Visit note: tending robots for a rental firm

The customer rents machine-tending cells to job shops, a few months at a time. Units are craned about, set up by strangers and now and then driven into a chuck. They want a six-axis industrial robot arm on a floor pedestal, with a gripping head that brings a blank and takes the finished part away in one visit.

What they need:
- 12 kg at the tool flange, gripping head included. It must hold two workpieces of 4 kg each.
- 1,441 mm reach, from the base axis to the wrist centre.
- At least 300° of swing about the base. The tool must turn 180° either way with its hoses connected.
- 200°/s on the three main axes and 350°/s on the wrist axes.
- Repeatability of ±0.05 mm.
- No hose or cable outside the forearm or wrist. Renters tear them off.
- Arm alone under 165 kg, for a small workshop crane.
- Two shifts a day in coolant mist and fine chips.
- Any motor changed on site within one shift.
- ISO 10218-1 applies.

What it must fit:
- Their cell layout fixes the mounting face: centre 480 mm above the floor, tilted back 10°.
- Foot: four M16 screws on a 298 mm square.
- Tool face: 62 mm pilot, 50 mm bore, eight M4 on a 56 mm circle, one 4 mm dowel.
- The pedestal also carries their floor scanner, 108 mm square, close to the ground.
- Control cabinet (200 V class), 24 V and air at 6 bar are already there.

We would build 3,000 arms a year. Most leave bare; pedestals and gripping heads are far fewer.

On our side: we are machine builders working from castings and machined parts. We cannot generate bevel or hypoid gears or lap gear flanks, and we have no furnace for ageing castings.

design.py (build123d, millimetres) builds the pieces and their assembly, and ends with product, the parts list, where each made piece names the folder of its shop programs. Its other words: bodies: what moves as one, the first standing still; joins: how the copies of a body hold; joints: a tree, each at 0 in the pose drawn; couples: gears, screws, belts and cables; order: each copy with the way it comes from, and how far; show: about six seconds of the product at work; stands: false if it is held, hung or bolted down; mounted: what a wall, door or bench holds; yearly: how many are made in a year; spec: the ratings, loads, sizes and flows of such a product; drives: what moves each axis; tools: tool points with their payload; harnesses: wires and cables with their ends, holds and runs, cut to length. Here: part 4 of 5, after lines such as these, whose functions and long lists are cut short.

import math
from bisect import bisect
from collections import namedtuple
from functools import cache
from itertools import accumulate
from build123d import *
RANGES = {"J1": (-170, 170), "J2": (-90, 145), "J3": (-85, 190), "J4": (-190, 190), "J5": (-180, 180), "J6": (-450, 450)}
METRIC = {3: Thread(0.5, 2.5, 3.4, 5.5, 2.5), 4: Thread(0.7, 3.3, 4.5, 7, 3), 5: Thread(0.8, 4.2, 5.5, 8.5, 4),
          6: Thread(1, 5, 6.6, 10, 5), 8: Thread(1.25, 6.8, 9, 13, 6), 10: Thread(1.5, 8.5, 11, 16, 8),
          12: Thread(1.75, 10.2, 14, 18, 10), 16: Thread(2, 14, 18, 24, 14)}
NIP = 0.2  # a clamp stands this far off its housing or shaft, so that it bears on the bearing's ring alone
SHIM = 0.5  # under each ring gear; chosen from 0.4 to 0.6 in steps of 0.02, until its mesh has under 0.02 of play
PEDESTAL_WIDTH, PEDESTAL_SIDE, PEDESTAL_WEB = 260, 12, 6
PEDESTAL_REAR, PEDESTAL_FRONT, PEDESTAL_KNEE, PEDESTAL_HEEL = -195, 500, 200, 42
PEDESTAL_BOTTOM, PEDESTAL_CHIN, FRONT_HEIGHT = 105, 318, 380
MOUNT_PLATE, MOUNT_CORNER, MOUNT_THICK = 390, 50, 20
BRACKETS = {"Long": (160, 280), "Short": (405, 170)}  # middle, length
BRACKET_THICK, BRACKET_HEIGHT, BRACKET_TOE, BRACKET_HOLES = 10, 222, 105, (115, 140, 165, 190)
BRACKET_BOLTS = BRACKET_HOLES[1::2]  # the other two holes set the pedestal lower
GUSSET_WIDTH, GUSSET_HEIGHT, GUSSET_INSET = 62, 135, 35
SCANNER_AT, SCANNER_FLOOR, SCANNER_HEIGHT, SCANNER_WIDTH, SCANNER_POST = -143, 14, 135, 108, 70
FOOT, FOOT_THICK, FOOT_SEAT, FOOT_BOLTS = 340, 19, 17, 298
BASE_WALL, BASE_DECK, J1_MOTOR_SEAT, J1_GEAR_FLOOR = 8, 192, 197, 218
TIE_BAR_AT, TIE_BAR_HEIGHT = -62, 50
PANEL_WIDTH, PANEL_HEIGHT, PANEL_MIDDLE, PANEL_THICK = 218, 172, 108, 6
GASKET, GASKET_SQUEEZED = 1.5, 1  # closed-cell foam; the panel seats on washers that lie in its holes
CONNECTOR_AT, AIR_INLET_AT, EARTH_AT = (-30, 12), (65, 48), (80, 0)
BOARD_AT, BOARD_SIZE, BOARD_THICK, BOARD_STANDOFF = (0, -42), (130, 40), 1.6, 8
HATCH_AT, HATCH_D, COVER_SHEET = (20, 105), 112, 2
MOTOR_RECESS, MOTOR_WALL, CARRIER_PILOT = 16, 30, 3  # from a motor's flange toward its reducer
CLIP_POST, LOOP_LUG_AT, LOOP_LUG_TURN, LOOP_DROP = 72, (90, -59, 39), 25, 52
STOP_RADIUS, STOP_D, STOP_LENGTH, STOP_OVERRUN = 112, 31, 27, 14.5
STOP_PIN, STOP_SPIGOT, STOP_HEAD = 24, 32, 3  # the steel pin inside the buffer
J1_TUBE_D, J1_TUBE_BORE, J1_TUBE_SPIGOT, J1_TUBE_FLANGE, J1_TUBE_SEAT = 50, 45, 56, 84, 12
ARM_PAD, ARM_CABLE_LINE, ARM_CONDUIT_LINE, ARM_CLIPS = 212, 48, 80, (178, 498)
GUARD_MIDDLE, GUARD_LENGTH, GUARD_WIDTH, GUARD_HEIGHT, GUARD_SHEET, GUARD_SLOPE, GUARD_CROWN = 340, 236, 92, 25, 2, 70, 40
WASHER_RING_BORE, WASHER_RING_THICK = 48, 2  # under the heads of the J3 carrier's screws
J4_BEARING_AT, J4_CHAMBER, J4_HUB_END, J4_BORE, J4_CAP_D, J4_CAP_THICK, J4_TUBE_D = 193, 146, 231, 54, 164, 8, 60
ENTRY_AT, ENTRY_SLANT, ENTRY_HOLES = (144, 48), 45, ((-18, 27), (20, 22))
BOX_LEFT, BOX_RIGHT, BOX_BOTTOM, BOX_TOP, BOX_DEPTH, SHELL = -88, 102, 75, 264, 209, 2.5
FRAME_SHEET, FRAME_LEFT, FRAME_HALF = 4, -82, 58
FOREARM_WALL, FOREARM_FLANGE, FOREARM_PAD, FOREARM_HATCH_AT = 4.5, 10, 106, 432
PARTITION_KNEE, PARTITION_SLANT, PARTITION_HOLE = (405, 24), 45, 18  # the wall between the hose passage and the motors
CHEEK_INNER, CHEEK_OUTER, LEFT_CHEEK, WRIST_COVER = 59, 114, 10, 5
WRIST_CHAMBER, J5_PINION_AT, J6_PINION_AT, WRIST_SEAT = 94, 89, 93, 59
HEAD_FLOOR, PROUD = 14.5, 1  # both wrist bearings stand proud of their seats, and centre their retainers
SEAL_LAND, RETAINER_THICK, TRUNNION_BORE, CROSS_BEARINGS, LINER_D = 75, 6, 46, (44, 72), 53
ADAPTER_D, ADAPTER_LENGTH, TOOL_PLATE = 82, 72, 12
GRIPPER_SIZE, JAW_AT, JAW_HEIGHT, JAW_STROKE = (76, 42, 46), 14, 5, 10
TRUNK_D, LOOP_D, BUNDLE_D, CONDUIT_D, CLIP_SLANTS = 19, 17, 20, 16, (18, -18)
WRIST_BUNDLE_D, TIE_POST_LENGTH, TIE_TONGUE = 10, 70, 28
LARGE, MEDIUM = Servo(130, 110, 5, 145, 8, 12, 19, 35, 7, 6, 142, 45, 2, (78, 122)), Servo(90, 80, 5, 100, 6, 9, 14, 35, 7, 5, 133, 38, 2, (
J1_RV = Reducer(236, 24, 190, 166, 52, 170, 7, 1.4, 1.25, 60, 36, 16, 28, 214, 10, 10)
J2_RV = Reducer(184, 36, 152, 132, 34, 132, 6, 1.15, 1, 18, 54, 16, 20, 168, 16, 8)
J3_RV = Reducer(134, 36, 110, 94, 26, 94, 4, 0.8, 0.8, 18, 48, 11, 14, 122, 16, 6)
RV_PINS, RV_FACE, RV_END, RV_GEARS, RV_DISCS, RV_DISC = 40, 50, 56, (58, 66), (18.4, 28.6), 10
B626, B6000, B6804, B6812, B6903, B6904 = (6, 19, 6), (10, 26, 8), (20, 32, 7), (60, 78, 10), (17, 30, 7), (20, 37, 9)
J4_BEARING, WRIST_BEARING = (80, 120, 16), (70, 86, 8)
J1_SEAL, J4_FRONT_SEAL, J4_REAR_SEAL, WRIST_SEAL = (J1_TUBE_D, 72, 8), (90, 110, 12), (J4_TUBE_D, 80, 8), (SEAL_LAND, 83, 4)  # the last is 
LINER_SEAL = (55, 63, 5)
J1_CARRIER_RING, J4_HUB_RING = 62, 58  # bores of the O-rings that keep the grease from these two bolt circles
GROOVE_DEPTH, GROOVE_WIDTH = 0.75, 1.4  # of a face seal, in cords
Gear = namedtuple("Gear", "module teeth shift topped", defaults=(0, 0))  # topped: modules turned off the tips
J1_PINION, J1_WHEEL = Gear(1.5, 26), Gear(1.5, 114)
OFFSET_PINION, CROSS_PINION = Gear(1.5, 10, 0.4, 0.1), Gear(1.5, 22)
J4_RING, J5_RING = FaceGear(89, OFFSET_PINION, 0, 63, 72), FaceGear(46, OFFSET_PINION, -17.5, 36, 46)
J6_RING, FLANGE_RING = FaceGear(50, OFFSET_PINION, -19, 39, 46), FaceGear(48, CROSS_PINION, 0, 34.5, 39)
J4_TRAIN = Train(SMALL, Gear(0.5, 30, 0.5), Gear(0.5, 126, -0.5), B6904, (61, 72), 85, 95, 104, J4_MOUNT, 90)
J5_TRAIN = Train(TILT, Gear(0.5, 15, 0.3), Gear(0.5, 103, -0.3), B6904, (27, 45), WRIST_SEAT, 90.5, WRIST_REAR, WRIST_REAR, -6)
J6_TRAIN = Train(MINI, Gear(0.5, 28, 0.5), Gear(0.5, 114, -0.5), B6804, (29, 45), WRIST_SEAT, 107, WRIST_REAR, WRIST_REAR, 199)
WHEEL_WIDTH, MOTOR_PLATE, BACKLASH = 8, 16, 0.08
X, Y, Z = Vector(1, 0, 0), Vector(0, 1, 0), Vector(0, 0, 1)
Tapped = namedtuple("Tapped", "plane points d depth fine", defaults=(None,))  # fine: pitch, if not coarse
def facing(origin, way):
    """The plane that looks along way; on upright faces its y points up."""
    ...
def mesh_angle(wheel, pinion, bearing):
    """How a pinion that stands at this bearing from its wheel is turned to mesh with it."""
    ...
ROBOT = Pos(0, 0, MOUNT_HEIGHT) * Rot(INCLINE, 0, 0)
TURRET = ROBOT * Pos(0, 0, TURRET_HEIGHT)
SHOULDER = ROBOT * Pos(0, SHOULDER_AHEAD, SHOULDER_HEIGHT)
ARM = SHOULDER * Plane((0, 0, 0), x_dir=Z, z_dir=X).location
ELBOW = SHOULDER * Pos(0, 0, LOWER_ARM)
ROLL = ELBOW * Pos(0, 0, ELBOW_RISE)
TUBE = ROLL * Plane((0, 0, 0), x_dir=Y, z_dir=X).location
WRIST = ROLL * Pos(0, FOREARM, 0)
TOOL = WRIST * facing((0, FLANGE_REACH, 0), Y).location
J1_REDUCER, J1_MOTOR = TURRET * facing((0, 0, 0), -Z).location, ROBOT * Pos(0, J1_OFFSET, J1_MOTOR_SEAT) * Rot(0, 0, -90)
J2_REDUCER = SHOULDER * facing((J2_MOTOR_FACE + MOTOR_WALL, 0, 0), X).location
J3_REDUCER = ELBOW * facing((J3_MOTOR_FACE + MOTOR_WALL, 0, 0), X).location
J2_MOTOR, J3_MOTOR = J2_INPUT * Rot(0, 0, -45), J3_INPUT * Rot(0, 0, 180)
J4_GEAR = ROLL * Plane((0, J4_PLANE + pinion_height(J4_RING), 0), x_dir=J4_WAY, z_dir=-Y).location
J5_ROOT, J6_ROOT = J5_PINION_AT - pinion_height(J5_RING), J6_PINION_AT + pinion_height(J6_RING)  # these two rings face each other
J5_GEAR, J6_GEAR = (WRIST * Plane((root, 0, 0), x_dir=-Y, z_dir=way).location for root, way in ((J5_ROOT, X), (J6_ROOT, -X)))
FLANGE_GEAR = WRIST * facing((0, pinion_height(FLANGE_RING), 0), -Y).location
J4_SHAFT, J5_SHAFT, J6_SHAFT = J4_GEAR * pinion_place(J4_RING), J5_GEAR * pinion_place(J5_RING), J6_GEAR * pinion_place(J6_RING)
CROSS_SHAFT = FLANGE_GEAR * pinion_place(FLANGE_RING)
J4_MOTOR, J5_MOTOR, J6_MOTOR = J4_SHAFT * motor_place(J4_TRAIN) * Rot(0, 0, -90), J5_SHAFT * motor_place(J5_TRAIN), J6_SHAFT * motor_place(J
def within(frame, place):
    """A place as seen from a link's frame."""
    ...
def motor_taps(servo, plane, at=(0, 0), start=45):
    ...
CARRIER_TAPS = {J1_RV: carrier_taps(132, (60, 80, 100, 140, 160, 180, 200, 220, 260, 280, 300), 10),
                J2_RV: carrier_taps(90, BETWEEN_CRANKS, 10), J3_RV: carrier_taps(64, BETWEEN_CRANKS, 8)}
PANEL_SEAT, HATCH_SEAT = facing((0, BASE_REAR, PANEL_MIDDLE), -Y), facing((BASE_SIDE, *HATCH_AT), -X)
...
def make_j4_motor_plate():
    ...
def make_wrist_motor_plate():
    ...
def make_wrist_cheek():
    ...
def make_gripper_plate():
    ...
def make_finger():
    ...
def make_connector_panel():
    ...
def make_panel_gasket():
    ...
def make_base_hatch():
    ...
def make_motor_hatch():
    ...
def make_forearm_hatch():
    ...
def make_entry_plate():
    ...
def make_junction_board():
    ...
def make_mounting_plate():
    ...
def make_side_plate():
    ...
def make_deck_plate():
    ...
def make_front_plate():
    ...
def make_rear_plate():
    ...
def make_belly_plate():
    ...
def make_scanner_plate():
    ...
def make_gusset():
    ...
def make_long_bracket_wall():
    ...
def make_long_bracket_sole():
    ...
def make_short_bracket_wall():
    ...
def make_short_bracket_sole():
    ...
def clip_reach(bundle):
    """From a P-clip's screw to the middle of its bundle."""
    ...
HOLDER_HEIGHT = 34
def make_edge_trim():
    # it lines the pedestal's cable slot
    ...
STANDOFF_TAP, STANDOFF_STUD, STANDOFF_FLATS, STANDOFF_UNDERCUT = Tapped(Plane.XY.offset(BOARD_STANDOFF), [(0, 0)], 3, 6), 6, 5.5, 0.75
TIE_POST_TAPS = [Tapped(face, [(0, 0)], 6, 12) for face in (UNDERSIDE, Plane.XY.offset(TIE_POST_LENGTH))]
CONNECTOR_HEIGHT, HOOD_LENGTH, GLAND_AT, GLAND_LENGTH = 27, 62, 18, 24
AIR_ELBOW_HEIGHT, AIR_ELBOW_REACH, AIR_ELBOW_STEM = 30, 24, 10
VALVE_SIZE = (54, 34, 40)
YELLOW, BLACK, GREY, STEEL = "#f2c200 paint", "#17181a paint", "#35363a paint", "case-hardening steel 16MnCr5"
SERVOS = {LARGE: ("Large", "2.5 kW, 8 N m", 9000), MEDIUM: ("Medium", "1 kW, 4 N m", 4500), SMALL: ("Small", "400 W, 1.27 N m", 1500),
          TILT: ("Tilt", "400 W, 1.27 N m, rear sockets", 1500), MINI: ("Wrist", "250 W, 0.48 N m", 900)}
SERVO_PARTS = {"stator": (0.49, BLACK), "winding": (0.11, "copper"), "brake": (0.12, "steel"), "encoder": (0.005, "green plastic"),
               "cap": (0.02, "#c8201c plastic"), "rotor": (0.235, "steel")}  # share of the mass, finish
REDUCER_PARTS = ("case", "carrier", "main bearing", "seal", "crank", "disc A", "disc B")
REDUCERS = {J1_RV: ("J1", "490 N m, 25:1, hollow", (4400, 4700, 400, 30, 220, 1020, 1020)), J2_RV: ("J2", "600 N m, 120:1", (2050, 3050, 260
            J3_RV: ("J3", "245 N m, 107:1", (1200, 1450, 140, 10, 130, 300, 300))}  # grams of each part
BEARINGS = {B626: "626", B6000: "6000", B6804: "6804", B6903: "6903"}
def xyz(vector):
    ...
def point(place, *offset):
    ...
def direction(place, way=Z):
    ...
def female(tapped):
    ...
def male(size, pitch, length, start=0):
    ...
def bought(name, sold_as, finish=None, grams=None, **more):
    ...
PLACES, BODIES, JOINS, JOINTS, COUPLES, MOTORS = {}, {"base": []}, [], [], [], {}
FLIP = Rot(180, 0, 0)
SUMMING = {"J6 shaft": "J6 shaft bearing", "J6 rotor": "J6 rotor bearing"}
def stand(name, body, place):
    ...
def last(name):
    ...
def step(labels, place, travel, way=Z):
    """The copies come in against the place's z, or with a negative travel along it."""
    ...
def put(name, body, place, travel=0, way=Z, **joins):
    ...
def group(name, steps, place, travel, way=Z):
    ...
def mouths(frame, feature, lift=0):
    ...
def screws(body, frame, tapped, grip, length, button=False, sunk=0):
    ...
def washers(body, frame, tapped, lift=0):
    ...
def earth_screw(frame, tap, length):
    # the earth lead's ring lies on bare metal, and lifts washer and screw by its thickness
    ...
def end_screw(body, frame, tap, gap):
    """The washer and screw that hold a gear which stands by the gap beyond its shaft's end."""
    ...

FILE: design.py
def dowels(body, frame, reamed, length, holder):
    name = bought(f"Dowel {reamed.d}x{length}", f"ISO2338 {reamed.d}x{length}")
    return [each for place in mouths(frame, reamed, -reamed.depth) for each in put(name, body, place, reamed.depth + 2, press=holder)]


def grease_plugs(body, frame, *ports):
    name = bought("Grease plug", "taper screw plug DIN906 M10x1, steel, hexagon socket 5", "blackened steel", 4, threads=male(10, 1, 8))
    return [each for port in ports for each in put(name, body, mouths(frame, port)[0], 10)]


def o_ring(body, place, bore, travel, cord=2):
    return put(bought(f"O-ring {bore}x{cord}", f"ORING {bore}x{cord}"), body, place, travel)


def lip_seal(body, place, seal, travel, holder):
    size = "x".join(map(str, seal))
    return put(bought(f"Shaft seal {size}", f"rotary shaft seal {size}, type A, NBR", "black rubber", seal[1] * seal[2] // 25, material="rubber NBR"), body, place, travel, press=holder)


def bearing_rings(sizes, place, shaft, housing, sold_as=None):
    """shaft, housing: the body and the copy that each ring is pressed to."""
    title = BEARINGS.get(sizes) or "x".join(map(str, sizes))
    kind = {B6812: "thin section ball bearing", B6904: "deep groove ball bearing 6904,"}.get(sizes, "crossed roller bearing")
    grams, labels = (sizes[1] ** 2 - sizes[0] ** 2) * sizes[2] / 190, []
    for ring, share, (body, _) in (("inner", 0.3, shaft), ("outer", 0.7, housing)):
        entry = (f"BEARING {title}",) if sizes in BEARINGS else (sold_as or f"{kind} {title}", "steel", round(share * grams))
        labels.append(stand(bought(f"{'Centre bearing' if sold_as else f'Bearing {title}'} {ring}", *entry), body, place))
    JOINS.extend([label, seat, "press"] for label, (_, seat) in zip(labels, (shaft, housing)) if seat)
    return labels


def bearing(sizes, place, shaft, housing, travel):
    return [step(bearing_rings(sizes, place, shaft, housing), place, travel)]


def hinge(name, on, moves, place, way=Z):
    JOINTS.append({"name": name, "type": "hinge", "on": on, "moves": moves, "at": point(place), "axis": direction(place, way),
                   **({"range": list(RANGES[name])} if name in RANGES else {})})


def geared(body, on, place, drive, ratio, between, unit=False):
    """A shaft that turns about the place's z, geared to another joint."""
    if body in SUMMING:
        geared(SUMMING[body], on, place, SUMMING.get(drive, "J5"), ratio, between)
    hinge(body, SUMMING.get(body, on), body, place)
    if unit:  # a reducer's shafts have no stops: their range is what the axis gives them
        JOINTS[-1]["range"] = sorted(ratio * limit for limit in RANGES[drive])
    COUPLES.append({"follows": body, "drive": drive, "ratio": ratio, "between": between, **({"unit": True} if unit else {})})


def meshed(place, wheel_place, wheel, pinion):
    """The place, turned about its z until a pinion on it meshes with the wheel."""
    spot = within(wheel_place, place).position
    angle = mesh_angle(wheel, pinion, math.degrees(math.atan2(spot.Y, spot.X)))
    return Plane(place.position, x_dir=Plane(wheel_place * Rot(0, 0, angle)).x_dir, z_dir=Plane(place).z_dir).location


def motor(axis, servo, body, place, shaft, gear):
    """A servo with its gear, put in from behind and screwed on."""
    size, rating, grams = SERVOS[servo]
    sold_as, rotor = f"AC servo motor {rating}, with holding brake and absolute encoder", f"{axis} rotor"
    labels = [stand(bought(f"{size} motor {part}", sold_as, finish, round(grams * share), **({"threads": female(shaft_tap(servo))} if part == "rotor" else {})),
                    *((rotor, shaft) if part == "rotor" else (body, place))) for part, (share, finish) in SERVO_PARTS.items()]
    MOTORS[axis] = dict(zip(SERVO_PARTS, labels), servo=servo, place=place)
    labels += [stand(bought(f"{size} motor bearing", sold_as, "steel", grams // 100), SUMMING.get(rotor, body), place * seat) for seat in servo_bearings(servo)]
    steps = [{"put": labels}, *o_ring(body, place * Pos(0, 0, GROOVE_DEPTH * servo.cord / 2), servo.pilot, servo.shaft_length + 2, servo.cord), *put(gear, rotor, shaft, servo.shaft_length)]
    if axis == "J5":
        steps += screws(rotor, shaft, shaft_tap(servo), J5_PINION_END - servo.shaft_length, 30)
    elif axis in ("J2", "J3"):
        steps += screws(rotor, shaft, shaft_tap(servo), INPUT_TEETH[1] - servo.shaft_length, 80)
    else:
        steps += end_screw(rotor, shaft, shaft_tap(servo), 1)
    taps = motor_taps(servo, facing((0, 0, 0), -Z))
    return group(f"{axis} motor", steps, place, -250 if axis == "J1" else -3 * servo.shaft_length - 10) + screws(body, place, taps, servo.flange, {8: 25, 6: 20, 4: 14, 3: 12}[servo.bolt])


def reducer_name(rv):
    return f"two-stage cycloidal reducer {REDUCERS[rv][1]}"


def reducer(rv, place, case, carrier, sense, more=()):
    """A reducer with its two O-rings. case, carrier: their bodies; sense: how the case turns on the carrier."""
    axis, _, masses = REDUCERS[rv]
    names = {part: bought(f"{axis} reducer {part}", reducer_name(rv), {"case": BLACK, "seal": "black rubber"}.get(part, "steel"), grams,
                          **{"carrier": {"threads": female(CARRIER_TAPS[rv])}, "seal": {"material": "rubber NBR"}}.get(part, {})) for part, grams in zip(REDUCER_PARTS, masses)}
    labels = [stand(names["case"], case, place), stand(names["carrier"], carrier, place), stand(names["seal"], case, place * Pos(0, 0, 4)),
              *[stand(names["main bearing"], case, place * Pos(0, 0, z)) for z in (9, 39)], *more]
    for k, spot in enumerate(cranks(rv), 1):
        labels.append(stand(names["crank"], f"{axis} crank {k}", place * Pos(*spot)))
        hinge(f"{axis} crank {k}", carrier, f"{axis} crank {k}", place * Pos(*spot))
    for disc, side, z in zip(("disc A", "disc B"), (1, -1), RV_DISCS):
        labels.append(stand(names[disc], f"{axis} {disc}", centre := place * Pos(side * rv.throw, 0, z)))
        geared(f"{axis} {disc}", f"{axis} crank 1", centre * Pos(*cranks(rv)[0]), axis, -sense * RV_PINS, [labels[-1], labels[axis != "J2"]], unit=True)
    COUPLES.extend({"follows": f"{axis} crank {k}", "drive": f"{axis} disc A", "ratio": -1, "between": [f"{names['crank']}-{k}", labels[-2]], "unit": True} for k in (1, 2, 3))
    return [{"put": labels}, *o_ring(case, place * Pos(0, 0, RV_FACE + 2.3), rv.body - 4, 20), *o_ring(carrier, place * Pos(0, 0, 0.8), carrier_ring(rv), -5)]


def p_clip(body, place, bundle):
    name = bought(f"P-clip {bundle}", f"cushioned harness clamp, {bundle} mm, for M6", "black rubber", bundle)
    return put(name, body, place, 10) + screws(body, place, Tapped(Plane.XY, [(0, 0)], 6, 11), 2, 12)


def pinion_shaft(axis, train, ring, place, body, drive, sense):
    """A pinion shaft with both its bearings pressed on, as a group."""
    name, shaft = f"{axis} pinion shaft", f"{axis} shaft"
    geared(shaft, body, place, drive, sense * ring.teeth / ring.pinion.teeth, [f"{name}-1", f"{axis} ring gear-1"])
    steps = put(name, shaft, place) + bearing(train.bearing, place * Pos(0, 0, train.seat), (shaft, f"{name}-1"), (body, None), -45)
    steps += bearing(B6000, place * Pos(0, 0, train.tail_at), (SUMMING[shaft], None) if shaft in SUMMING else (shaft, f"{name}-1"), (body, None), 10)
    return [{"group": name, "steps": steps}]


def wave_washer(train, place, body):
    name = bought("Wave washer", "wave spring washer for bearing 6000, 25.6 x 21.4 x 0.3, 40 N", "bright steel", 0.365, material="spring steel", flexible=True)
    return put(name, body, place * Pos(0, 0, train.tail_at + B6000[2]), 5)


def wrist_motor(axis, train, place, shaft_place, body):
    geared(f"{axis} rotor", body, place, f"{axis} shaft", train.wheel.teeth / train.pinion.teeth, [f"{axis} motor pinion-1", f"{axis} pinion shaft-1"])
    return motor(axis, train.servo, body, place, meshed(place, shaft_place, train.wheel, train.pinion), f"{axis} motor pinion")


def input_motor(axis, servo, rv, place, reducer_place, body, washer=0):
    sun, planet = Gear(rv.module, rv.sun), Gear(rv.module, rv.planet)
    geared(f"{axis} rotor", body, place, f"{axis} crank 1", -planet.teeth / sun.teeth, [f"{axis} input gear-1", f"{axis} reducer crank-1"])
    return (screws(body, reducer_place, CARRIER_TAPS[rv], MOTOR_WALL - MOTOR_RECESS + washer, 30)
            + motor(axis, servo, body, place, meshed(place, reducer_place * Pos(*cranks(rv)[0]), planet, sun), f"{axis} input gear"))


# ======== Order of assembly
def fit_pedestal():
    b, sides, bolts = "base", ["Side plate-1", "Side plate-2"], Tapped(Plane.XZ, [(0, z) for z in BRACKET_BOLTS], BRACKET_TAPS.d, PEDESTAL_SIDE)
    frame = put("Side plate", b, Plane.YZ.offset(-PEDESTAL_WIDTH / 2).location)
    for name, plane in (("Deck plate", Plane((0, (PEDESTAL_KNEE + 4 + PEDESTAL_FRONT) / 2, DECK_HEIGHT - PEDESTAL_WEB))), ("Belly plate", BELLY_PLANE),
                        ("Front plate", facing((0, PEDESTAL_FRONT, DECK_HEIGHT - PEDESTAL_WEB - FRONT_HEIGHT / 2), -Y)), ("Rear plate", CABLE_SLOT)):
        frame += put(name, b, plane.location, 20 * plane.x_dir.X, X, weld=sides)
    frame += put("Side plate", b, Plane.YZ.offset(PEDESTAL_INSIDE / 2).location, 20)
    frame += put("Mounting plate", b, MOUNT, 20, weld=sides)
    frame += put("Scanner post", b, SCANNER_POST_PLACE, -20, weld="Belly plate-1") + put("Scanner plate", b, Pos(0, SCANNER_AT, SCANNER_TOP), -20, weld="Scanner post-1")
    frame += dowels(b, MOUNT, MOUNT_DOWELS, 24, "Mounting plate-1")
    frame += put(bought("Edge trim", "grommet strip, U-profile for 6 mm plate, 370 long", "black rubber", 20, material="rubber EPDM"), b, CABLE_SLOT.location, -12)
    for side in (-1, 1):
        for size, (middle, length) in BRACKETS.items():
            foot, wall, sole = Pos(side * PEDESTAL_WIDTH / 2, middle, 0) * Rot(0, 0, side * 90), f"{size} bracket wall", f"{size} bracket sole"
            steps = put(sole, b, foot) + put(wall, b, foot * Plane.XZ.location, 20, Y, weld=last(sole))
            for end in (-1, 1):
                gusset = Plane((end * (length / 2 - GUSSET_INSET) + BRACKET_THICK / 2, -BRACKET_THICK, BRACKET_THICK), x_dir=-Y, z_dir=-X)
                steps += put("Gusset", b, foot * gusset.location, 20, X, weld=[last(sole), last(wall)])
            frame += group(f"{size} bracket {len(PLACES[sole])}", steps, foot, -20, Y) + washers(b, foot, bolts, BRACKET_THICK) + screws(b, foot, bolts, BRACKET_THICK + 2.5, 25)
    scanner, sold_as = Pos(0, SCANNER_AT, SCANNER_FLOOR), "safety laser scanner 24 V 7 W, 275 degrees"
    labels = [stand(bought("Scanner", sold_as, BLACK, 950, threads=female(SCANNER_TAPS)), b, scanner), stand(bought("Scanner cap", sold_as, YELLOW, 200), b, scanner)]
    return frame + [step(labels, scanner, -130, Y)] + screws(b, scanner, SCANNER_TAPS, PEDESTAL_WEB, 12)


def air_elbow(body, frame, tap):
    return put(bought("Air elbow", "bulkhead push-in elbow M16x1, for 8 mm hose outside and 6 mm inside", "chrome", 45, threads=male(16, 1, AIR_ELBOW_STEM)), body, mouths(frame, tap)[0], 12)


def standoffs(body, places):
    name = bought("Standoff", "male-female hexagon standoff M3 x 8 + 6, 5.5 across flats, brass", "brass", 1.78,
                  material="brass", threads=male(3, METRIC[3].pitch, STANDOFF_STUD, STANDOFF_UNDERCUT) + female(STANDOFF_TAP))
    return [step([stand(name, body, place) for place in places], places[0], STANDOFF_STUD + 2)]


def fit_connector_panel():
    b, connector = "base", "heavy-duty connector 16B, 72 poles, 10 A 250 V: bulkhead housing and hood with two glands"
    steps = put("Connector panel", b, PANEL) + standoffs(b, [BOARD * Pos(*spot, -BOARD_STANDOFF) for spot in BOARD_HOLES])
    steps += put("Junction board", b, BOARD, 10) + screws(b, BOARD, Tapped(Plane.XY, BOARD_HOLES, 3, 5), BOARD_THICK, 6) + air_elbow(b, PANEL, AIR_INLET_TAP)
    steps += put(bought("Connector housing", connector, "aluminium", 260), b, CONNECTOR, 12)
    steps += screws(b, PANEL, CONNECTOR_TAPS, 4, 10) + earth_screw(PANEL, EARTH_TAP, 8) + earth_screw(PANEL, PANEL_EARTH_TAP, 6)
    return (put("Panel gasket", b, ROBOT * PANEL_SEAT.location, 10) + washers(b, ROBOT, PANEL_TAPS) + group("connector panel", steps, PANEL, 30)
            + screws(b, ROBOT, PANEL_TAPS, GASKET_SQUEEZED + PANEL_THICK, 14) + put(bought("Connector hood", connector, "aluminium", 380), b, HOOD, 20))


def fit_base():
    b, centre = "base", "J1 centre gear"
    hinge("J1", b, "turret", ROBOT)
    geared(centre, b, CENTRE, "J1", -1 - RV_PINS * J1_RV.planet / J1_RV.sun, ["J1 centre gear-1", "J1 reducer carrier-1"], unit=True)
    geared("J1 rotor", b, J1_MOTOR, centre, J1_WHEEL.teeth / J1_PINION.teeth, ["J1 pinion-1", "J1 wheel-1"])
    # the centre gear comes loose with its reducer, and takes its wheel and lower bearing on the bench
    hub = put(bought(centre, reducer_name(J1_RV), "steel", 590, threads=female(CENTRE_TAPS)), centre, CENTRE)
    hub += put("J1 wheel", centre, J1_WHEEL_PLACE, -25) + screws(centre, CENTRE, CENTRE_TAPS, J1_WHEEL_WEB - 2, 10, True)
    hub += bearing(B6812, CENTRE * Pos(0, 0, CENTRE_END - B6812[2]), (centre, "J1 centre gear-1"), (b, "Base-1"), 12)
    inside = bearing_rings(B6812, CENTRE * Pos(0, 0, RV_END - B6812[2]), (centre, None), ("turret", None), reducer_name(J1_RV))
    gearing = reducer(J1_RV, J1_REDUCER, b, "turret", 1, inside) + group("centre gear", hub, CENTRE, 30)
    steps = put("Base", b, ROBOT) + lip_seal(b, ROBOT * Pos(0, 0, J1_GEAR_FLOOR - 19), J1_SEAL, 60, "Base-1")
    steps += group("J1 reducer", gearing, ROBOT, 50) + screws(b, ROBOT, J1_CASE_TAPS, 15, 30)
    steps += motor("J1", LARGE, b, J1_MOTOR, meshed(J1_MOTOR, J1_WHEEL_PLACE, J1_WHEEL, J1_PINION), "J1 pinion") + grease_plugs(b, ROBOT, *BASE_GREASE)
    steps += put(bought("Battery box", "battery case with 4 C cells, 6 V", "black plastic", 450), b, ROBOT * BATTERY_SEAT.location, 10) + screws(b, ROBOT, BATTERY_TAPS, 4, 12)
    steps += earth_screw(ROBOT, BASE_EARTH_TAP, 8)
    return group("base", steps, ROBOT, 30) + washers(b, MOUNT, MOUNT_TAPS, FOOT_SEAT) + screws(b, MOUNT, MOUNT_TAPS, FOOT_SEAT + 3, 40)


def fit_turret():
    t = "turret"
    steps = put("Turret", t, TURRET, 20) + screws(t, J1_REDUCER, CARRIER_TAPS[J1_RV], 15, 30)
    tube = put("J1 cable tube", t, J1_TUBE_PLACE) + o_ring(t, J1_TUBE_PLACE * Pos(0, 0, -3), J1_TUBE_SPIGOT - 4, J1_TUBE_END)
    steps += group("J1 tube", tube, TURRET, 150) + screws(t, TURRET, J1_TUBE_TAPS, 4, 10) + grease_plugs(t, TURRET, TURRET_GREASE)
    for tap, angle in zip(EYE_TAPS, (-35, 60)):
        steps += put(bought("Eye bolt", "high-tensile swivel eye bolt M10, 400 kg at any angle, zinc-plated", "zinc steel", 72, threads=male(10, 1.5, 18)), t, mouths(TURRET, tap)[0] * Rot(0, 0, angle), 15)
    return steps


def fit_lower_arm():
    a = "lower arm"
    hinge("J2", "turret", a, SHOULDER, -X)
    hinge("J3", a, "elbow", ELBOW, X)
    steps = put("Lower arm", a, ARM) + grease_plugs(a, ARM, *ARM_GREASE)
    for rv, place, carrier, taps, length in ((J2_RV, J2_REDUCER, "turret", J2_CASE_TAPS, 30), (J3_RV, J3_REDUCER, "elbow", J3_CASE_TAPS, 25)):
        steps += group(f"{REDUCERS[rv][0]} reducer", reducer(rv, place, a, carrier, -1), place, -60) + screws(a, ARM, taps, RV_FACE - rv.flange_from, length)
    stop, buffer = ARM * STOP_BORE.plane.location, bought("Stop buffer", f"buffer sleeve {STOP_PIN} x {STOP_D} x {STOP_LENGTH - STOP_HEAD}, NBR 90 Shore A", "black rubber", 9, material="rubber NBR")
    steps += group("J2 stop", put("J2 stop", a, stop) + put(buffer, a, stop, -60), stop, STOP_SPIGOT + 5) + screws(a, ARM, STOP_TAP, STOP_SPIGOT + STOP_LENGTH, 70)
    return group("lower arm", steps, ARM, 50) + input_motor("J2", LARGE, J2_RV, J2_MOTOR, J2_REDUCER, "turret")


def fit_j4_drive():
    e, seat = "elbow", ELBOW * J4_SEAT.location
    steps = pinion_shaft("J4", J4_TRAIN, J4_RING, J4_SHAFT, e, "J4", -1) + [step(["@J4 pinion shaft"], seat, 45)] + wave_washer(J4_TRAIN, J4_SHAFT, e)
    steps += dowels(e, ELBOW, J4_PLATE_DOWELS, 14, "Elbow housing-1") + put("J4 motor plate", e, seat, 16) + screws(e, ELBOW, J4_PLATE_TAPS, MOTOR_PLATE, 25)
    return steps + grease_plugs(e, seat, J4_GREASE) + wrist_motor("J4", J4_TRAIN, J4_MOTOR, J4_SHAFT, e)


def fit_elbow():
    e, f, cap = "elbow", "forearm", ELBOW * ELBOW_BACK.location
    hinge("J4", e, f, ROLL, Y)
    steps = put("Elbow housing", e, ELBOW) + bearing(J4_BEARING, J4_HUB_PLACE, (f, "J4 hub-1"), (e, "Elbow housing-1"), -100)
    steps += put("J4 bearing clamp", e, ELBOW * J4_CLAMP_TAPS.plane.offset(NIP).location, 80) + screws(e, ELBOW, J4_CLAMP_TAPS, 5 + NIP, 14)
    steps += lip_seal(e, ELBOW * ELBOW_FRONT.location * FLIP, J4_FRONT_SEAL, -15, "Elbow housing-1")
    steps += group("J4 hub", put("J4 hub", f, J4_HUB_PLACE) + o_ring(f, J4_HUB_PLACE * J4_HUB_GROOVE.plane.offset(-0.7).location, J4_HUB_RING, -5), J4_HUB_PLACE, 40)
    steps += put("J4 ring shim", f, J4_HUB_PLACE * FLIP, 80) + put("J4 ring gear", f, J4_GEAR, 85) + put("J4 cable tube", f, J4_GEAR, 65) + put("Forearm", f, TUBE, 10, X)
    steps += screws(f, TUBE, FOREARM_TAPS, J4_HUB_LENGTH + SHIM - J4_RING_BACK + 1, 70) + fit_j4_drive()
    sealed = put("J4 cap", e, cap) + lip_seal(e, cap * Pos(0, 0, 3) * FLIP, J4_REAR_SEAL, 12, "J4 cap-1") + o_ring(e, cap * Pos(0, 0, -3), J4_CHAMBER - 4, -8)
    steps += group("J4 cap", sealed, cap, 35) + screws(e, ELBOW, J4_CAP_TAPS, J4_CAP_THICK, 16) + grease_plugs(e, ELBOW, *ELBOW_GREASE)
    post = bought("Tie post", f"hexagon standoff M6 x {TIE_POST_LENGTH}, female-female, 10 across flats, steel", "zinc steel", 43, threads=female(TIE_POST_TAPS[0]) + female(TIE_POST_TAPS[1]))
    panel = put("User panel", e, ELBOW) + air_elbow(e, ELBOW, AIR_OUTLET_TAP)
    panel += put(post, e, TIE_POST, 5) + screws(e, TIE_POST, TIE_POST_TAPS[0], FRAME_SHEET, 12, True)
    panel += put(bought("User socket", "round panel socket, 12 poles, M20x1, with cap", "aluminium", 40, threads=male(20, 1, 10)), e, mouths(ELBOW, USER_SOCKET_TAP)[0], 12)
    panel += put(bought("Valve block", "manifold with two 3/2 solenoid valves, 24 V 1 W", "aluminium", 160, threads=female(VALVE_TAPS)), e, VALVES, 10)
    panel += screws(e, VALVES, VALVE_TAPS, FRAME_SHEET, 10, True)
    steps += group("user panel", panel, cap, 25) + screws(e, cap, FRAME_TAPS, FRAME_SHEET, 12)
    ring = put("J3 washer ring", e, J3_REDUCER * CARRIER_TAPS[J3_RV].plane.offset(MOTOR_WALL - MOTOR_RECESS).location, MOTOR_RECESS + 2)
    return group("elbow", steps, ELBOW, -30, X) + ring + input_motor("J3", MEDIUM, J3_RV, J3_MOTOR, J3_REDUCER, e, WASHER_RING_THICK)


def retainer(axis, body, taps):
    place = WRIST * taps.plane.offset(PROUD).location
    steps = put("Seal retainer", body, place)
    steps += lip_seal(body, place * Pos(0, 0, 1.5 + WRIST_SEAL[2]) * FLIP, WRIST_SEAL, -8, last("Seal retainer"))
    return group(f"{axis} retainer", steps, place, 20) + screws(body, WRIST, taps, PROUD + RETAINER_THICK - 3, 10)


def fit_head():
    h, t = "head", "flange"
    flange = put("Tool flange", t, TOOL) + bearing(WRIST_BEARING, WRIST * HEAD_FACE.offset(PROUD).location * FLIP, (t, "Tool flange-1"), (h, "Wrist head-1"), 10)
    ring = put("Flange ring gear", t, FLANGE_GEAR) + put("Wrist ring shim", t, FLANGE_GEAR * Pos(0, 0, FLANGE_RING_BACK - SHIM), -5)
    flange += group("flange ring gear", ring, FLANGE_GEAR, 10) + screws(t, TOOL, FLANGE_RING_TAPS, FLANGE_RING_GRIP, 25) + put("Wrist liner", t, TOOL, -55, press="Tool flange-1")
    steps = put("Wrist head", h, WRIST) + lip_seal(h, WRIST * facing((0, HEAD_FLOOR - LINER_SEAL[2], 0), Y).location, LINER_SEAL, 55, "Wrist head-1")
    steps += group("flange", flange, TOOL, 55) + retainer("J6", h, J6_RETAINER_TAPS) + grease_plugs(h, WRIST, *HEAD_GREASE)
    return group("head", steps, WRIST, -30, X)


def fit_cross_shaft():
    h, c, shaft = "head", "cross shaft", ("cross shaft", "Cross shaft-1")
    geared(c, h, CROSS_SHAFT, "J6", -FLANGE_RING.teeth / CROSS_PINION.teeth, ["Cross shaft-1", "Flange ring gear-1"])
    near, far = (CROSS_SHAFT * Pos(0, 0, z) for z in CROSS_BEARINGS)
    steps = put("J5 ring gear", h, J5_GEAR) + bearing(B6903, near, shaft, (h, "J5 ring gear-1"), -10) + put("Cross shaft", c, CROSS_SHAFT, -65) + bearing(B6903, far, shaft, (h, "J5 ring gear-1"), 38)
    steps += put(bought("J6 ring shim", f"shim ring {CROSS_TAIL} x 20 x {SHIM}, steel, DIN 988", "steel", 0.6), c, CROSS_SHAFT * Pos(0, 0, CROSS_SHOULDER), 30)
    key = bought("Key", "parallel key DIN6885 A {0} x {0} x {1}, steel C45".format(*CROSS_KEY), "steel", 4)
    steps += put(key, c, CROSS_SHAFT * CROSS_KEY_SEAT.plane.offset(-CROSS_KEY_SEAT.depth).location * Rot(0, 0, 90), 5, press="Cross shaft-1")
    steps += put("Wrist ring shim", h, J5_GEAR * Pos(0, 0, J5_RING_BACK - SHIM), -35)
    steps += put("J6 ring gear", c, J6_GEAR * Rot(0, 0, 180), -40, press="Cross shaft-1") + end_screw(c, CROSS_SHAFT, CROSS_TAP, J6_ROOT - J6_RING_BACK - CROSS_END)
    return group("cross shaft", steps, J5_GEAR, 85) + screws(h, WRIST, TRUNNION_TAPS, J5_RING_GRIP, 16, sunk=CHEEK_OUTER - TRUNNION_END - J5_RING_GRIP)

def fit_wrist_drives():
    f, c = "forearm", "cross shaft"
    steps = bearing(B626, J5_MOTOR * Pos(0, 0, J5_PINION_TEETH[1]), ("J5 rotor", None), (f, "Wrist housing-1"), -36)
    # the two wheels lap over each other, so their shafts go in together
    steps += pinion_shaft("J5", J5_TRAIN, J5_RING, J5_SHAFT, f, "J5", 1) + pinion_shaft("J6", J6_TRAIN, J6_RING, J6_SHAFT, f, c, -1)
    steps += [step(["@J5 pinion shaft", "@J6 pinion shaft"], J5_SHAFT, 92)] + wave_washer(J5_TRAIN, J5_SHAFT, f) + wave_washer(J6_TRAIN, J6_SHAFT, f)
    steps += dowels(f, WRIST, WRIST_DOWELS, 32, "Wrist housing-1") + put("Wrist motor plate", f, WRIST * WRIST_BACK.location, 25) + screws(f, WRIST, WRIST_PLATE_TAPS, MOTOR_PLATE - 5, 20)
    return steps + wrist_motor("J5", J5_TRAIN, J5_MOTOR, J5_SHAFT, f) + wrist_motor("J6", J6_TRAIN, J6_MOTOR, J6_SHAFT, f)


def fit_wrist():
    f, housing = "forearm", "Wrist housing-1"
    cheek, lid = WRIST * CHEEK_SEAT.location, WRIST * WRIST_SIDE.location
    hinge("J5", f, "head", WRIST, X)
    hinge("J6", "head", "flange", WRIST, Y)
    steps = put("Wrist housing", f, WRIST) + bearing(WRIST_BEARING, WRIST * WRIST_INSIDE.offset(PROUD).location * FLIP, ("head", "Wrist head-1"), (f, housing), -12)
    steps += retainer("J5", f, J5_RETAINER_TAPS) + fit_head() + fit_cross_shaft() + dowels(f, WRIST, CHEEK_DOWELS, 14, housing)
    steps += group("cheek", put("Wrist cheek", f, cheek) + bearing(B6804, cheek, ("head", "Wrist head-1"), (f, "Wrist cheek-1"), -10), cheek, 12) + screws(f, WRIST, CHEEK_TAPS, LEFT_CHEEK - 6, 16)
    steps += fit_wrist_drives() + grease_plugs(f, WRIST, SPUR_GREASE)
    steps += group("wrist lid", put("Wrist lid", f, lid) + o_ring(f, lid * Pos(0, 0, -3), WRIST_CHAMBER - 4, -8) + grease_plugs(f, lid, WRIST_GREASE), lid, 15)
    steps += screws(f, WRIST, WRIST_COVER_TAPS, 3, 8)
    bolts = screws(f, WRIST, WRIST_TAPS, MOTOR_PLATE + FOREARM_FLANGE, 40)[0]["put"]
    return group("wrist", steps, WRIST, 130, Y) + [{"put": bolts[k::2], "path": [direction(WRIST, -42 * Y), direction(WRIST, 60 * side * Z)]} for k, side in enumerate((1, -1))]


def fit_grippers():
    t, sold_as = "flange", "parallel gripper: spring-closed air cylinder with rack and pinion, 20 mm, 250 N"
    steps = put("Gripper plate", t, TOOL_PLATE_PLACE, 10) + screws(t, TOOL, ADAPTER_TAPS, TOOL_PLATE - 6, 16)
    for k, place in enumerate(GRIPPERS, 1):
        jaws = {f"jaw {k}{side}": place * Rot(0, 0, angle) * Pos(JAW_AT, 0, GRIPPER_SIZE[2] + JAW_HEIGHT) for side, angle in (("a", 0), ("b", 180))}
        labels = [stand(bought("Gripper body", sold_as, "aluminium", 380), t, place),
                  *[stand(bought("Gripper jaw", sold_as, "steel", 85, threads=female(JAW_TAPS)), *jaw) for jaw in jaws.items()]]
        steps.append(step(labels, TOOL, 10))
        for jaw, seat in jaws.items():
            JOINTS.append({"name": jaw, "type": "slide", "on": t, "moves": jaw, "at": point(seat), "axis": direction(seat, X), "range": [0, JAW_STROKE]})
            steps += put("Finger", jaw, seat, 10) + screws(jaw, seat, JAW_TAPS, 18, 25)
        COUPLES.append({"follows": f"jaw {k}b", "drive": f"jaw {k}a", "ratio": 1, "between": [labels[2], labels[1]], "unit": True})
    return (dowels(t, TOOL, TOOL_DOWEL, 10, "Tool flange-1") + put("Tool adapter", t, TOOL, 10) + screws(t, TOOL, TOOL_TAPS, 10, 16)
            + steps + screws(t, TOOL_PLATE_PLACE, GRIPPER_TAPS, GRIPPER_SIZE[1], 50))


def grommet(body, place, bundle, hole, wall=COVER_SHEET):
    return put(bought(f"Grommet {bundle}", f"split rubber grommet {bundle} x {hole} x {wall}", "black rubber", 4, material="rubber"), body, place, wall + 6)


def fit_harness_holders():
    """The harness is threaded through the entry plate; then its grommets and clamps close round it."""
    e, a, entry = "elbow", "lower arm", ELBOW * ENTRY_SEAT.location
    steps = put("Entry plate", e, entry, 8) + screws(e, ELBOW, ENTRY_TAPS, COVER_SHEET, 10)
    for (x, hole), bundle in zip(ENTRY_HOLES, (BUNDLE_D, CONDUIT_D)):
        steps += grommet(e, entry * Pos(x, 0), bundle, hole)
    steps += grommet("forearm", TUBE * PARTITION_SEAT.location, WRIST_BUNDLE_D, PARTITION_HOLE, FOREARM_WALL)
    steps += p_clip("turret", TURRET_CLIP, TRUNK_D) + p_clip("turret", LOOP_CLIP, LOOP_D)
    for clip, holder in zip(ARM_CLIP_PLACES, HOLDER_PLACES):
        steps += p_clip(a, clip, BUNDLE_D) + put(bought("Conduit holder", f"hinged conduit holder {CONDUIT_D} mm, PA6", "black plastic", 18), a, holder, 10)
    return steps + screws(a, ARM, HOLDER_TAPS, 5, 12) + p_clip(e, ELBOW_CLIP, BUNDLE_D) + p_clip(e, POST_CLIP, WRIST_BUNDLE_D)


def fit_covers():
    e, steps = "elbow", fit_connector_panel()
    for name, body, frame, seat, taps, sheet, travel in (
            ("Base hatch", "base", ROBOT, HATCH_SEAT, HATCH_TAPS, COVER_SHEET, 10), ("Cable guard", "lower arm", ARM, GUARD_SEAT, GUARD_TAPS, GUARD_SHEET, 30),
            ("Forearm hatch", "forearm", TUBE, FOREARM_SIDE, FOREARM_HATCH_TAPS, COVER_SHEET, 10), ("J4 motor cover", e, ELBOW, J4_SEAT, J4_COVER_TAPS, SHELL, J4_COVER_DEPTH),
            ("Elbow cover", e, ELBOW, BOX_SEAT, BOX_TAPS, SHELL, BOX_DEPTH), ("Motor hatch", "base", MOUNT, MOTOR_HATCH_TAPS.plane, MOTOR_HATCH_TAPS, COVER_SHEET, 10)):
        steps += put(name, body, frame * seat.location, travel) + screws(body, frame, taps, sheet, 2 * taps.d, True)
    return steps


MOUNT, CONNECTOR = ROBOT * Pos(0, 0, -MOUNT_THICK), PANEL * Pos(*CONNECTOR_AT, PANEL_THICK)
HOOD, CABLE_SLOT = CONNECTOR * Pos(0, 0, CONNECTOR_HEIGHT), facing((0, PEDESTAL_REAR, 372), Y)
VALVES, TIE_POST = (ELBOW * FRAME_SIDE.location * Pos(*spot, -FRAME_SHEET) * FLIP for spot in (VALVE_AT, TIE_POST_AT))
TURRET_CLIP, ELBOW_CLIP = mouths(TURRET, TURRET_CLIP_TAP)[0] * Rot(0, 0, 165), mouths(ELBOW, ELBOW_CLIP_TAP)[0] * Rot(0, 0, 90)
ARM_CLIP_PLACES = [place * Rot(0, 0, slant) for place, slant in zip(mouths(ARM, ARM_CLIP_TAPS), CLIP_SLANTS)]
HOLDER_PLACES = [ARM * Pos(along, ARM_CONDUIT_LINE, ARM_PAD) * Rot(0, 0, slant) for along, slant in zip(ARM_CLIPS, CLIP_SLANTS)]
POST_CLIP, LOOP_CLIP = TIE_POST * Pos(0, 0, TIE_POST_LENGTH), mouths(TURRET, LOOP_CLIP_TAP)[0] * Rot(0, 0, -LOOP_DROP)
ORDER = fit_pedestal() + fit_base() + fit_turret() + fit_lower_arm() + fit_elbow() + fit_wrist() + fit_grippers() + fit_harness_holders() + fit_covers()

# ======== Wiring
# J1 and J4 twist the harness by 330 and 460 degrees a metre, and more where it lies on the axis. It is therefore made of fine-stranded single cores and thin screened pairs, loose in their sleeves.
POWER_CORES = (("U", "brown"), ("V", "black"), ("W", "grey"), ("PE", "green-yellow"), ("BK+", "red"), ("BK-", "blue"))
POWER_WIRES = {"J1": (1.5, 7.5), "J2": (1.5, 7.5), "J3": (0.75, 4), "J4": (0.5, 2.6), "J5": (0.5, 2.6), "J6": (0.5, 1.8)}  # mm2, amps
BRAKE_WIRE = (0.34, 0.6)
# The screens run through to the cabinet, and the board earths them on the panel. Contacts 37 to 50 of the inlet stay empty between power and signals.
ENCODER_NETS = {axis: ("+5V", "0V", "VBAT", "0V", f"{axis}_DA", f"{axis}_DB", "SCREEN") for axis in RANGES}
LINK_NETS = ("+5V", "0V", *[net for nets in ENCODER_NETS.values() for net in nets[4:6]], "SCREEN")
BOARD_SOCKETS = {**{axis: (f"Encoder {k + 1}", (18 * k - 45, 5), ENCODER_NETS[axis]) for k, axis in enumerate(RANGES)},
                 "J7": ("Controller", (1, -10), LINK_NETS), "J8": ("Battery", (44, -12), ("BAT+", "0V"))}
SIGNAL_COLOURS = ("red", "black", "orange", "brown", "white", "blue", "grey")


def end(on, by, place, **more):
    return {"on": on, "by": by, "at": point(place), "out": direction(place), "row": xyz(Vector(more["exit"]).cross(Vector(direction(place)))) if "exit" in more else direction(place, X), **more}


def port(frame, spot, way):
    return frame * facing(spot, way).location


def hold(frame, spot, way, **holder):
    return {**holder, "at": point(frame, *spot), "along": direction(frame, way)}


def closed_by(copy):
    return {"by": copy, "after": copy}


def clip_hold(number, place, bundle):
    return hold(place, (0, clip_reach(bundle), bundle / 2 + 2.5), X, **closed_by(f"P-clip {bundle}-{number}"))


def led(frame, *spots):
    return [point(frame, *spot) for spot in spots]


def motor_ends(axis, exit_way=None):
    servo, place = MOTORS[axis]["servo"], MOTORS[axis]["place"]
    plugs = ("M12 power 6", "M12 8") if servo.sockets else ("Micro-Fit 2x3", "JST GH 7")
    return {f"{axis} {use}": end(MOTORS[axis]["stator" if servo.sockets else "cap"], plug, place * socket.location, keyed=f"sleeve marked {axis}", **({"exit": exit_way} if exit_way else {}))
            for use, plug, socket in zip(("power", "encoder"), plugs, servo_sockets(servo))}


def axis_wires(number, axis):
    """The single cores to a motor, its brake and its encoder."""
    size, amps = POWER_WIRES[axis]
    loads = [(size, amps)] * 3 + [(size, 0), BRAKE_WIRE, BRAKE_WIRE]
    return [*[[f"{axis}_{net}", f"inlet.{6 * number + pin}", f"{axis} power.{pin}", f"{area} mm2 flex {colour}", load]
              for pin, ((net, colour), (area, load)) in enumerate(zip(POWER_CORES, loads), 1)],
            *[[net, f"board {axis}.{pin}", f"{axis} encoder.{pin}", f"AWG26 flex {SIGNAL_COLOURS[pin - 1]}", 0.12] for pin, net in enumerate(ENCODER_NETS[axis][:4], 1)]]


def data_pair(axis):
    return {"kind": "2x0.08 screened twisted pair, FEP torsion robot cable", "d": 2.6, "from": f"board {axis}", "to": f"{axis} encoder",
            "cores": [[net, str(pin), str(pin), SIGNAL_COLOURS[pin - 1], 0.02] for pin, net in enumerate(ENCODER_NETS[axis][4:], 5)]}


def signal_wires(target, first_pin, nets):
    return [[net, f"inlet.{first_pin + k}", f"{target}.{k + 1}", f"AWG24 flex {SIGNAL_COLOURS[k]}", 0.2] for k, net in enumerate(nets)]


def covered(cover, *via):
    return {"via": list(via), "cover": cover}


def hose(start, target, across):
    return {"kind": f"blue PU hose {across}x{ {4: 2.5, 6: 4, 8: 5.5}[across]}", "d": across, "from": start, "to": target}


def lead(name, first, second, way, cable, **more):
    """A single cable or hose between two ends."""
    return {"name": name, "ends": {"a": first, "b": second}, "runs": [["a", *way, "b"]], "cables": [{**cable, "from": "a", "to": "b"}], **more}


def to_cabinet(x):
    return {"by": "open", "at": [x, PEDESTAL_FRONT + 20, 12], "out": [0, -1, 0]}


def through_pedestal(x):
    return [point(CABLE_SLOT.location, -x, 0, 0), [x, -60, 320], [x, 170, 90], [x, 380, 16]]


def air_ports(place):
    """An air elbow's inner and outer port."""
    return port(place, (0, 0, -AIR_ELBOW_STEM), -Z), port(place, (0, -AIR_ELBOW_REACH, AIR_ELBOW_HEIGHT), -Y)


AIR_INLET, AIR_OUTLET, ENTRY = air_ports(mouths(PANEL, AIR_INLET_TAP)[0]), air_ports(mouths(ELBOW, AIR_OUTLET_TAP)[0]), ELBOW * ENTRY_SEAT.location
WIRED_AFTER = "Entry plate-1"  # the connector panel goes on later: the leads behind it are long enough to plug in while it is held off
ARM_HARNESS = {
    "name": "Arm", "after": WIRED_AFTER,
    "ends": {"inlet": end("Connector panel-1", "heavy-duty 72", port(CONNECTOR, (0, 0, -8), -Z), drawn="Connector housing-1", amps=10, fitted_in_place=True),
             "air inlet": end("Air elbow-2", "fitting", AIR_INLET[0]), "air outlet": end("Air elbow-1", "fitting", AIR_OUTLET[0]),
             **{f"board {axis}": {"board": "Junction board-1", "ref": axis, "keyed": f"sleeve marked {axis}"} for axis in RANGES}, "link": {"board": "Junction board-1", "ref": "J7"},
             **motor_ends("J1", direction(ROBOT, -Y)), **motor_ends("J2", direction(J2_MOTOR, Vector(-1, 0, 1).normalized())), **motor_ends("J3"), **motor_ends("J4"), **motor_ends("J5"), **motor_ends("J6"),
             "user": end("User socket-1", "solder", mouths(ELBOW, USER_SOCKET_TAP, -10)[0] * FLIP, pitch=3),
             "valves": end("Valve block-1", "JST PH 3", port(VALVES, (0, 0, VALVE_SIZE[2]), Z))},
    "holds": {"base": hold(ROBOT, (0, TIE_BAR_AT - TIE_TONGUE / 2, TIE_BAR_HEIGHT - 22), Y, tie="Base-1"), "turret": clip_hold(1, TURRET_CLIP, TRUNK_D),
              **{f"arm {k + 1}": clip_hold(k + 1, place, BUNDLE_D) for k, place in enumerate(ARM_CLIP_PLACES)}, "neck": clip_hold(3, ELBOW_CLIP, BUNDLE_D),
              **{f"holder {k + 1}": hold(place, (0, 0, HOLDER_HEIGHT), X, **closed_by(f"Conduit holder-{k + 1}")) for k, place in enumerate(HOLDER_PLACES)},
              **{f"grommet {k + 1}": hold(ENTRY, (ENTRY_HOLES[k][0], 0, 1), Z, **closed_by(f"Grommet {bundle}-1")) for k, bundle in enumerate((BUNDLE_D, CONDUIT_D))},
              "loop": clip_hold(1, LOOP_CLIP, LOOP_D), "post": clip_hold(1, POST_CLIP, WRIST_BUNDLE_D),
              "partition": hold(TUBE * PARTITION_SEAT.location, (0, 0, FOREARM_WALL / 2), Z, **closed_by(f"Grommet {WRIST_BUNDLE_D}-1"))},
    "runs": [covered("sleeve", "inlet", 245, *led(ROBOT, (-55, -135, 135), (-45, -130, 65)), "base"), ["inlet", 170, "link"],
             ["air inlet", 270, *led(ROBOT, (75, -115, 150), (50, -135, 70)), "base"], *[[f"board {axis}", 180, "base"] for axis in RANGES],
             covered("sleeve", "base", 235, "J1 power"), covered("sleeve", "base", 230, "J1 encoder"),
             covered("sleeve", "base", 510, *led(ROBOT, (0, 8, 100), (0, 0, 200), (0, 0, 315)), "turret"),
             covered("sleeve", "turret", 215, *led(TURRET, (85, -80, 100), (62, -78, 125), (25, -42, 110)), "J2 power"),
             covered("sleeve", "turret", 260, *led(TURRET, (85, -90, 98), (55, -98, 122), (0, -62, 118)), "J2 encoder"),
             covered("sleeve", "turret", 72, "loop"),
             covered("conduit 15", "loop", 590, *led(TURRET, (140, -45, 0), (170, 10, -55), (200, 75, -25), (208, 85, 80), (220, 60, 210)), "arm 1"),
             covered("conduit 15", "arm 1", 334, "arm 2"),
             covered("conduit 15", "arm 2", 375, *led(ELBOW, (235, 10, -20), (190, 100, 25)), "grommet 1"),
             covered("conduit 15", "grommet 1", 125, *led(ELBOW, (35, 125, 62)), "neck"),
             covered("sleeve", "neck", 205, *led(ELBOW, (30, 0, 110), (0, 0, 145)), "J3 power"),
             covered("sleeve", "neck", 180, *led(ELBOW, (10, 20, 105), (-40, 20, 128)), "J3 encoder"),
             covered("sleeve", "neck", 210, *led(ELBOW, (-20, 25, 100), (-85, 45, 98)), "J4 power"),
             covered("sleeve", "neck", 235, *led(ELBOW, (-25, 20, 92), (-100, 45, 90)), "J4 encoder"),
             covered("sleeve", "neck", 275, *led(ELBOW, (20, -10, 90), (14, -55, 140)), "post"),
             covered("sleeve", "post", 415, *led(TUBE, (120, 0, 0), (260, 0, 0)), "partition"),
             *[["partition", length, f"{axis} {use}"] for axis, length in (("J5", 105), ("J6", 92)) for use in ("power", "encoder")],
             covered("conduit 12", "loop", 630, *led(TURRET, (148, -55, -5), (185, -5, -75), (222, 60, -45), (232, 65, 70), (242, 30, 210)), "holder 1"),
             covered("conduit 12", "holder 1", 326, "holder 2"),
             covered("conduit 12", "holder 2", 455, *led(ELBOW, (258, 0, -10), (205, 115, 45)), "grommet 2"),
             ["grommet 2", 290, *led(ELBOW, (50, 125, 85), (50, 90, 110), (20, 70, 170)), "air outlet"],
             covered("sleeve", "grommet 2", 385, *led(ELBOW, (55, 125, 80), (55, 40, 120), (30, -45, 215)), "user"),
             covered("sleeve", "grommet 2", 295, *led(ELBOW, (45, 125, 90), (50, 50, 110), (15, -5, 160)), "valves")],
    "wires": [*[wire for number, axis in enumerate(RANGES) for wire in axis_wires(number, axis)],
              *signal_wires("user", 51, ("+24V", "0V_24", "IN1", "IN2")), *signal_wires("valves", 55, ("OUT1", "0V_24", "OUT2"))],
    "cables": [*[data_pair(axis) for axis in RANGES], hose("air inlet", "air outlet", 6),
               {"kind": "14x0.14 screened cable of twisted pairs", "d": 6.6, "from": "inlet", "to": "link",
                "cores": [[net, str(57 + pin), str(pin), SIGNAL_COLOURS[pin - 1 if pin < 3 else 6 if net == "SCREEN" else 5 - pin % 2], 0.75 if pin < 3 else 0.02]
                          for pin, net in enumerate(LINK_NETS, 1)]}]}
GRIPPER_PORTS = [port(TOOL_PLATE_PLACE, (x, y, TOOL_PLATE + 28), way) for x, y, way in ((-8, 28, -Y), (12, -26, Y))]
HARNESSES = [
    ARM_HARNESS,
    {"name": "Battery", "after": WIRED_AFTER,
     "ends": {"cells": end("Battery box-1", "lead", mouths(ROBOT, BATTERY_PORT)[0] * FLIP, pitch=2), "board": {"board": "Junction board-1", "ref": "J8"}},
     "holds": {"bar": hold(ROBOT, (-40, TIE_BAR_AT, TIE_BAR_HEIGHT + 9), X, tie="Base-1")},
     "runs": [{"via": ["cells", 310, *led(ROBOT, (-80, 165, 70), (-85, 110, 35), (-80, -20, 50)), "bar", 200, *led(ROBOT, (30, -60, 72)), "board"], "cover": "twisted"}],
     "wires": [["BAT+", "cells.1", "board.1", "AWG24 red", 0.01], ["0V", "cells.2", "board.2", "AWG24 black", 0.01]]},
    {"name": "Gripper air", "after": WIRED_AFTER,
     "ends": {**{f"valve {k + 1}": end("Valve block-1", "fitting", port(VALVES, (x, -VALVE_SIZE[1] / 2, 7), -Y)) for k, x in enumerate((4, 14))},
              **{f"gripper {k + 1}": end(f"Gripper body-{k + 1}", "fitting", place) for k, place in enumerate(GRIPPER_PORTS)}},
     "holds": {"post": hold(TIE_POST, (0, 10, 30), Z, tie="Tie post-1"), "fork": hold(TOOL, (0, 0, 60), Z)},
     "runs": [["valve 1", 50, "post"], ["valve 2", 56, "post"], ["fork", 68, "gripper 1"], ["fork", 68, "gripper 2"],
              # woven nylon, as the wrist is open between its cheeks
              covered("sleeve", "post", 1080, *led(TUBE, (-20, 25, 20), (-10, 45, 80), (50, 35, 60), (115, 12, 0), (240, 12, -10), (400, -25, -20), (600, 0, 0)), "fork")],
     "cables": [hose(f"valve {k}", f"gripper {k}", 4) for k in (1, 2)]},
    lead("Valve air", end("Air elbow-1", "fitting", AIR_OUTLET[1]), end("Valve block-1", "fitting", port(VALVES, (12, VALVE_SIZE[1] / 2, 7), Y)),
         [195, *led(ELBOW, (-112, 70, 125), (-100, 20, 95))], hose("a", "b", 8)),
    lead("Motor supply", end("Connector housing-1", "heavy-duty 72", HOOD * Pos(-GLAND_AT, 0, HOOD_LENGTH + GLAND_LENGTH), drawn="Connector hood-1", amps=10), to_cabinet(-45),
         [1150, [-48, -375, 450], *through_pedestal(-45)], {"kind": "36-core screened motor and brake cable", "d": 18, "amps": 7.5}),
    # the signal cable enters by the hood's second gland and ends on contacts 51 to 72 of the same insert
    lead("Signals", end("Connector hood-1", "mould", HOOD * Pos(GLAND_AT, 0, HOOD_LENGTH + GLAND_LENGTH)), to_cabinet(-270),
         [1270, [-12, -375, 450], point(CABLE_SLOT.location, 12, 0, 0), [-20, 100, 330], [-130, 310, 255], [-235, 335, 130], [-265, 410, 20]], {"kind": "21-core screened signal cable", "d": 12, "amps": 1}),
    lead("Air supply", end("Air elbow-2", "fitting", AIR_INLET[1]), to_cabinet(20), [1055, [60, -275, 440], *through_pedestal(20)], hose("a", "b", 8)),
    lead("Scanner", end("Scanner-1", "M12 8", port(Pos(0, SCANNER_AT, SCANNER_TOP), (0, SCANNER_WIDTH / 2, -24), Y)), to_cabinet(-10),
         [585, [0, 10, 85], [-5, 150, 25]], {"kind": "8-core sensor cable", "d": 6, "amps": 0.3}),
    {"name": "Earth", "ends": {"stud": {"on": "Connector panel-1", "by": "ring M5", "at": point(mouths(PANEL, EARTH_TAP)[0]), "out": direction(PANEL, X), "row": direction(PANEL)},
                               "cabinet": to_cabinet(45)},
     "runs": [["stud", 1095, [150, -235, 505], [95, -255, 415], *through_pedestal(45), "cabinet"]], "wires": [["PE", "stud.1", "cabinet.1", "4 mm2 green-yellow"]]},
    {"name": "Earth strap", "after": WIRED_AFTER,
     "ends": {name: {"on": copy, "by": "ring M5", "at": point(seat), "out": direction(ROBOT, way), "row": direction(seat)}
              for name, copy, seat, way in (("panel", "Connector panel-1", mouths(PANEL, PANEL_EARTH_TAP)[0], -X), ("base", "Base-1", mouths(ROBOT, BASE_EARTH_TAP)[0], Z))},
     "runs": [["panel", 220, *led(ROBOT, (45, -150, 130), (80, -90, 125)), "base"]], "wires": [["PE", "panel.1", "base.1", "4 mm2 green-yellow"]]}]


def copies(name, piece):
    return [place * piece for place in PLACES[name]]


if __name__ == "__main__":
    assembly = Compound(children=[
        *copies("Base", make_base()),  # Base
        *copies("Turret", make_turret()),  # Turret
        *copies("Lower arm", make_lower_arm()),  # Lower arm
        *copies("Elbow housing", make_elbow_housing()),  # Elbow housing
        *copies("Forearm", make_forearm()),  # Forearm
        *copies("Wrist housing", make_wrist_housing()),  # Wrist housing
        *copies("Wrist head", make_wrist_head()),  # Wrist head
        *copies("Elbow cover", make_elbow_cover()),  # Elbow cover
        *copies("J4 motor cover", make_j4_motor_cover()),  # J4 motor cover
        *copies("J1 wheel", make_j1_wheel()),  # J1 wheel
        *copies("J1 pinion", make_j1_pinion()),  # J1 pinion
        *copies("J2 input gear", make_j2_input_gear()),  # J2 input gear
        *copies("J3 input gear", make_j3_input_gear()),  # J3 input gear
        *copies("J4 motor pinion", make_j4_motor_pinion()),  # J4 motor pinion
        *copies("J5 motor pinion", make_j5_motor_pinion()),  # J5 motor pinion
        *copies("J6 motor pinion", make_j6_motor_pinion()),  # J6 motor pinion
        *copies("J4 pinion shaft", make_j4_pinion_shaft()),  # J4 pinion shaft
        *copies("J5 pinion shaft", make_j5_pinion_shaft()),  # J5 pinion shaft
        *copies("J6 pinion shaft", make_j6_pinion_shaft()),  # J6 pinion shaft
        *copies("J4 ring gear", make_j4_ring_gear()),  # J4 ring gear
        *copies("J5 ring gear", make_j5_ring_gear()),  # J5 ring gear
        *copies("J6 ring gear", make_j6_ring_gear()),  # J6 ring gear
        *copies("Flange ring gear", make_flange_ring_gear()),  # Flange ring gear
        *copies("Cross shaft", make_cross_shaft()),  # Cross shaft
        *copies("J1 cable tube", make_j1_cable_tube()),  # J1 cable tube
        *copies("J4 cable tube", make_j4_cable_tube()),  # J4 cable tube
        *copies("J4 hub", make_j4_hub()),  # J4 hub
        *copies("J4 bearing clamp", make_j4_bearing_clamp()),  # J4 bearing clamp
        *copies("Tool flange", make_tool_flange()),  # Tool flange
        *copies("J2 stop", make_j2_stop()),  # J2 stop
        *copies("J4 cap", make_j4_cap()),  # J4 cap
        *copies("J3 washer ring", make_j3_washer_ring()),  # J3 washer ring
        *copies("J4 ring shim", make_j4_ring_shim()),  # J4 ring shim
        *copies("Wrist ring shim", make_wrist_ring_shim()),  # Wrist ring shim
        *copies("J4 motor plate", make_j4_motor_plate()),  # J4 motor plate
        *copies("Wrist liner", make_wrist_liner()),  # Wrist liner
        *copies("Tool adapter", make_tool_adapter()),  # Tool adapter
        *copies("Finger", make_finger()),  # Finger
        *copies("Wrist motor plate", make_wrist_motor_plate()),  # Wrist motor plate
        *copies("Wrist cheek", make_wrist_cheek()),  # Wrist cheek
        *copies("Wrist lid", make_wrist_lid()),  # Wrist lid
        *copies("Seal retainer", make_seal_retainer()),  # Seal retainer
        *copies("Gripper plate", make_gripper_plate()),  # Gripper plate
        *copies("Connector panel", make_connector_panel()),  # Connector panel
        *copies("Base hatch", make_base_hatch()),  # Base hatch
        *copies("Entry plate", make_entry_plate()),  # Entry plate
        *copies("Forearm hatch", make_forearm_hatch()),  # Forearm hatch
        *copies("Motor hatch", make_motor_hatch()),  # Motor hatch
        *copies("Cable guard", make_cable_guard()),  # Cable guard
        *copies("User panel", make_user_panel()),  # User panel
        *copies("Panel gasket", make_panel_gasket()),  # Panel gasket
        *copies("Junction board", make_junction_board()),  # Junction board
        *copies("Mounting plate", make_mounting_plate()),  # Mounting plate
        *copies("Side plate", make_side_plate()),  # Side plate
        *copies("Deck plate", make_deck_plate()),  # Deck plate
        *copies("Front plate", make_front_plate()),  # Front plate
        *copies("Rear plate", make_rear_plate()),  # Rear plate
        *copies("Belly plate", make_belly_plate()),  # Belly plate
        *copies("Scanner post", make_scanner_post()),  # Scanner post
        *copies("Scanner plate", make_scanner_plate()),  # Scanner plate
        *copies("Long bracket wall", make_long_bracket_wall()),  # Long bracket wall
        *copies("Long bracket sole", make_long_bracket_sole()),  # Long bracket sole
        *copies("Short bracket wall", make_short_bracket_wall()),  # Short bracket wall
        *copies("Short bracket sole", make_short_bracket_sole()),  # Short bracket sole
        *copies("Gusset", make_gusset()),  # Gusset
        *copies("Edge trim", make_edge_trim()),  # Edge trim
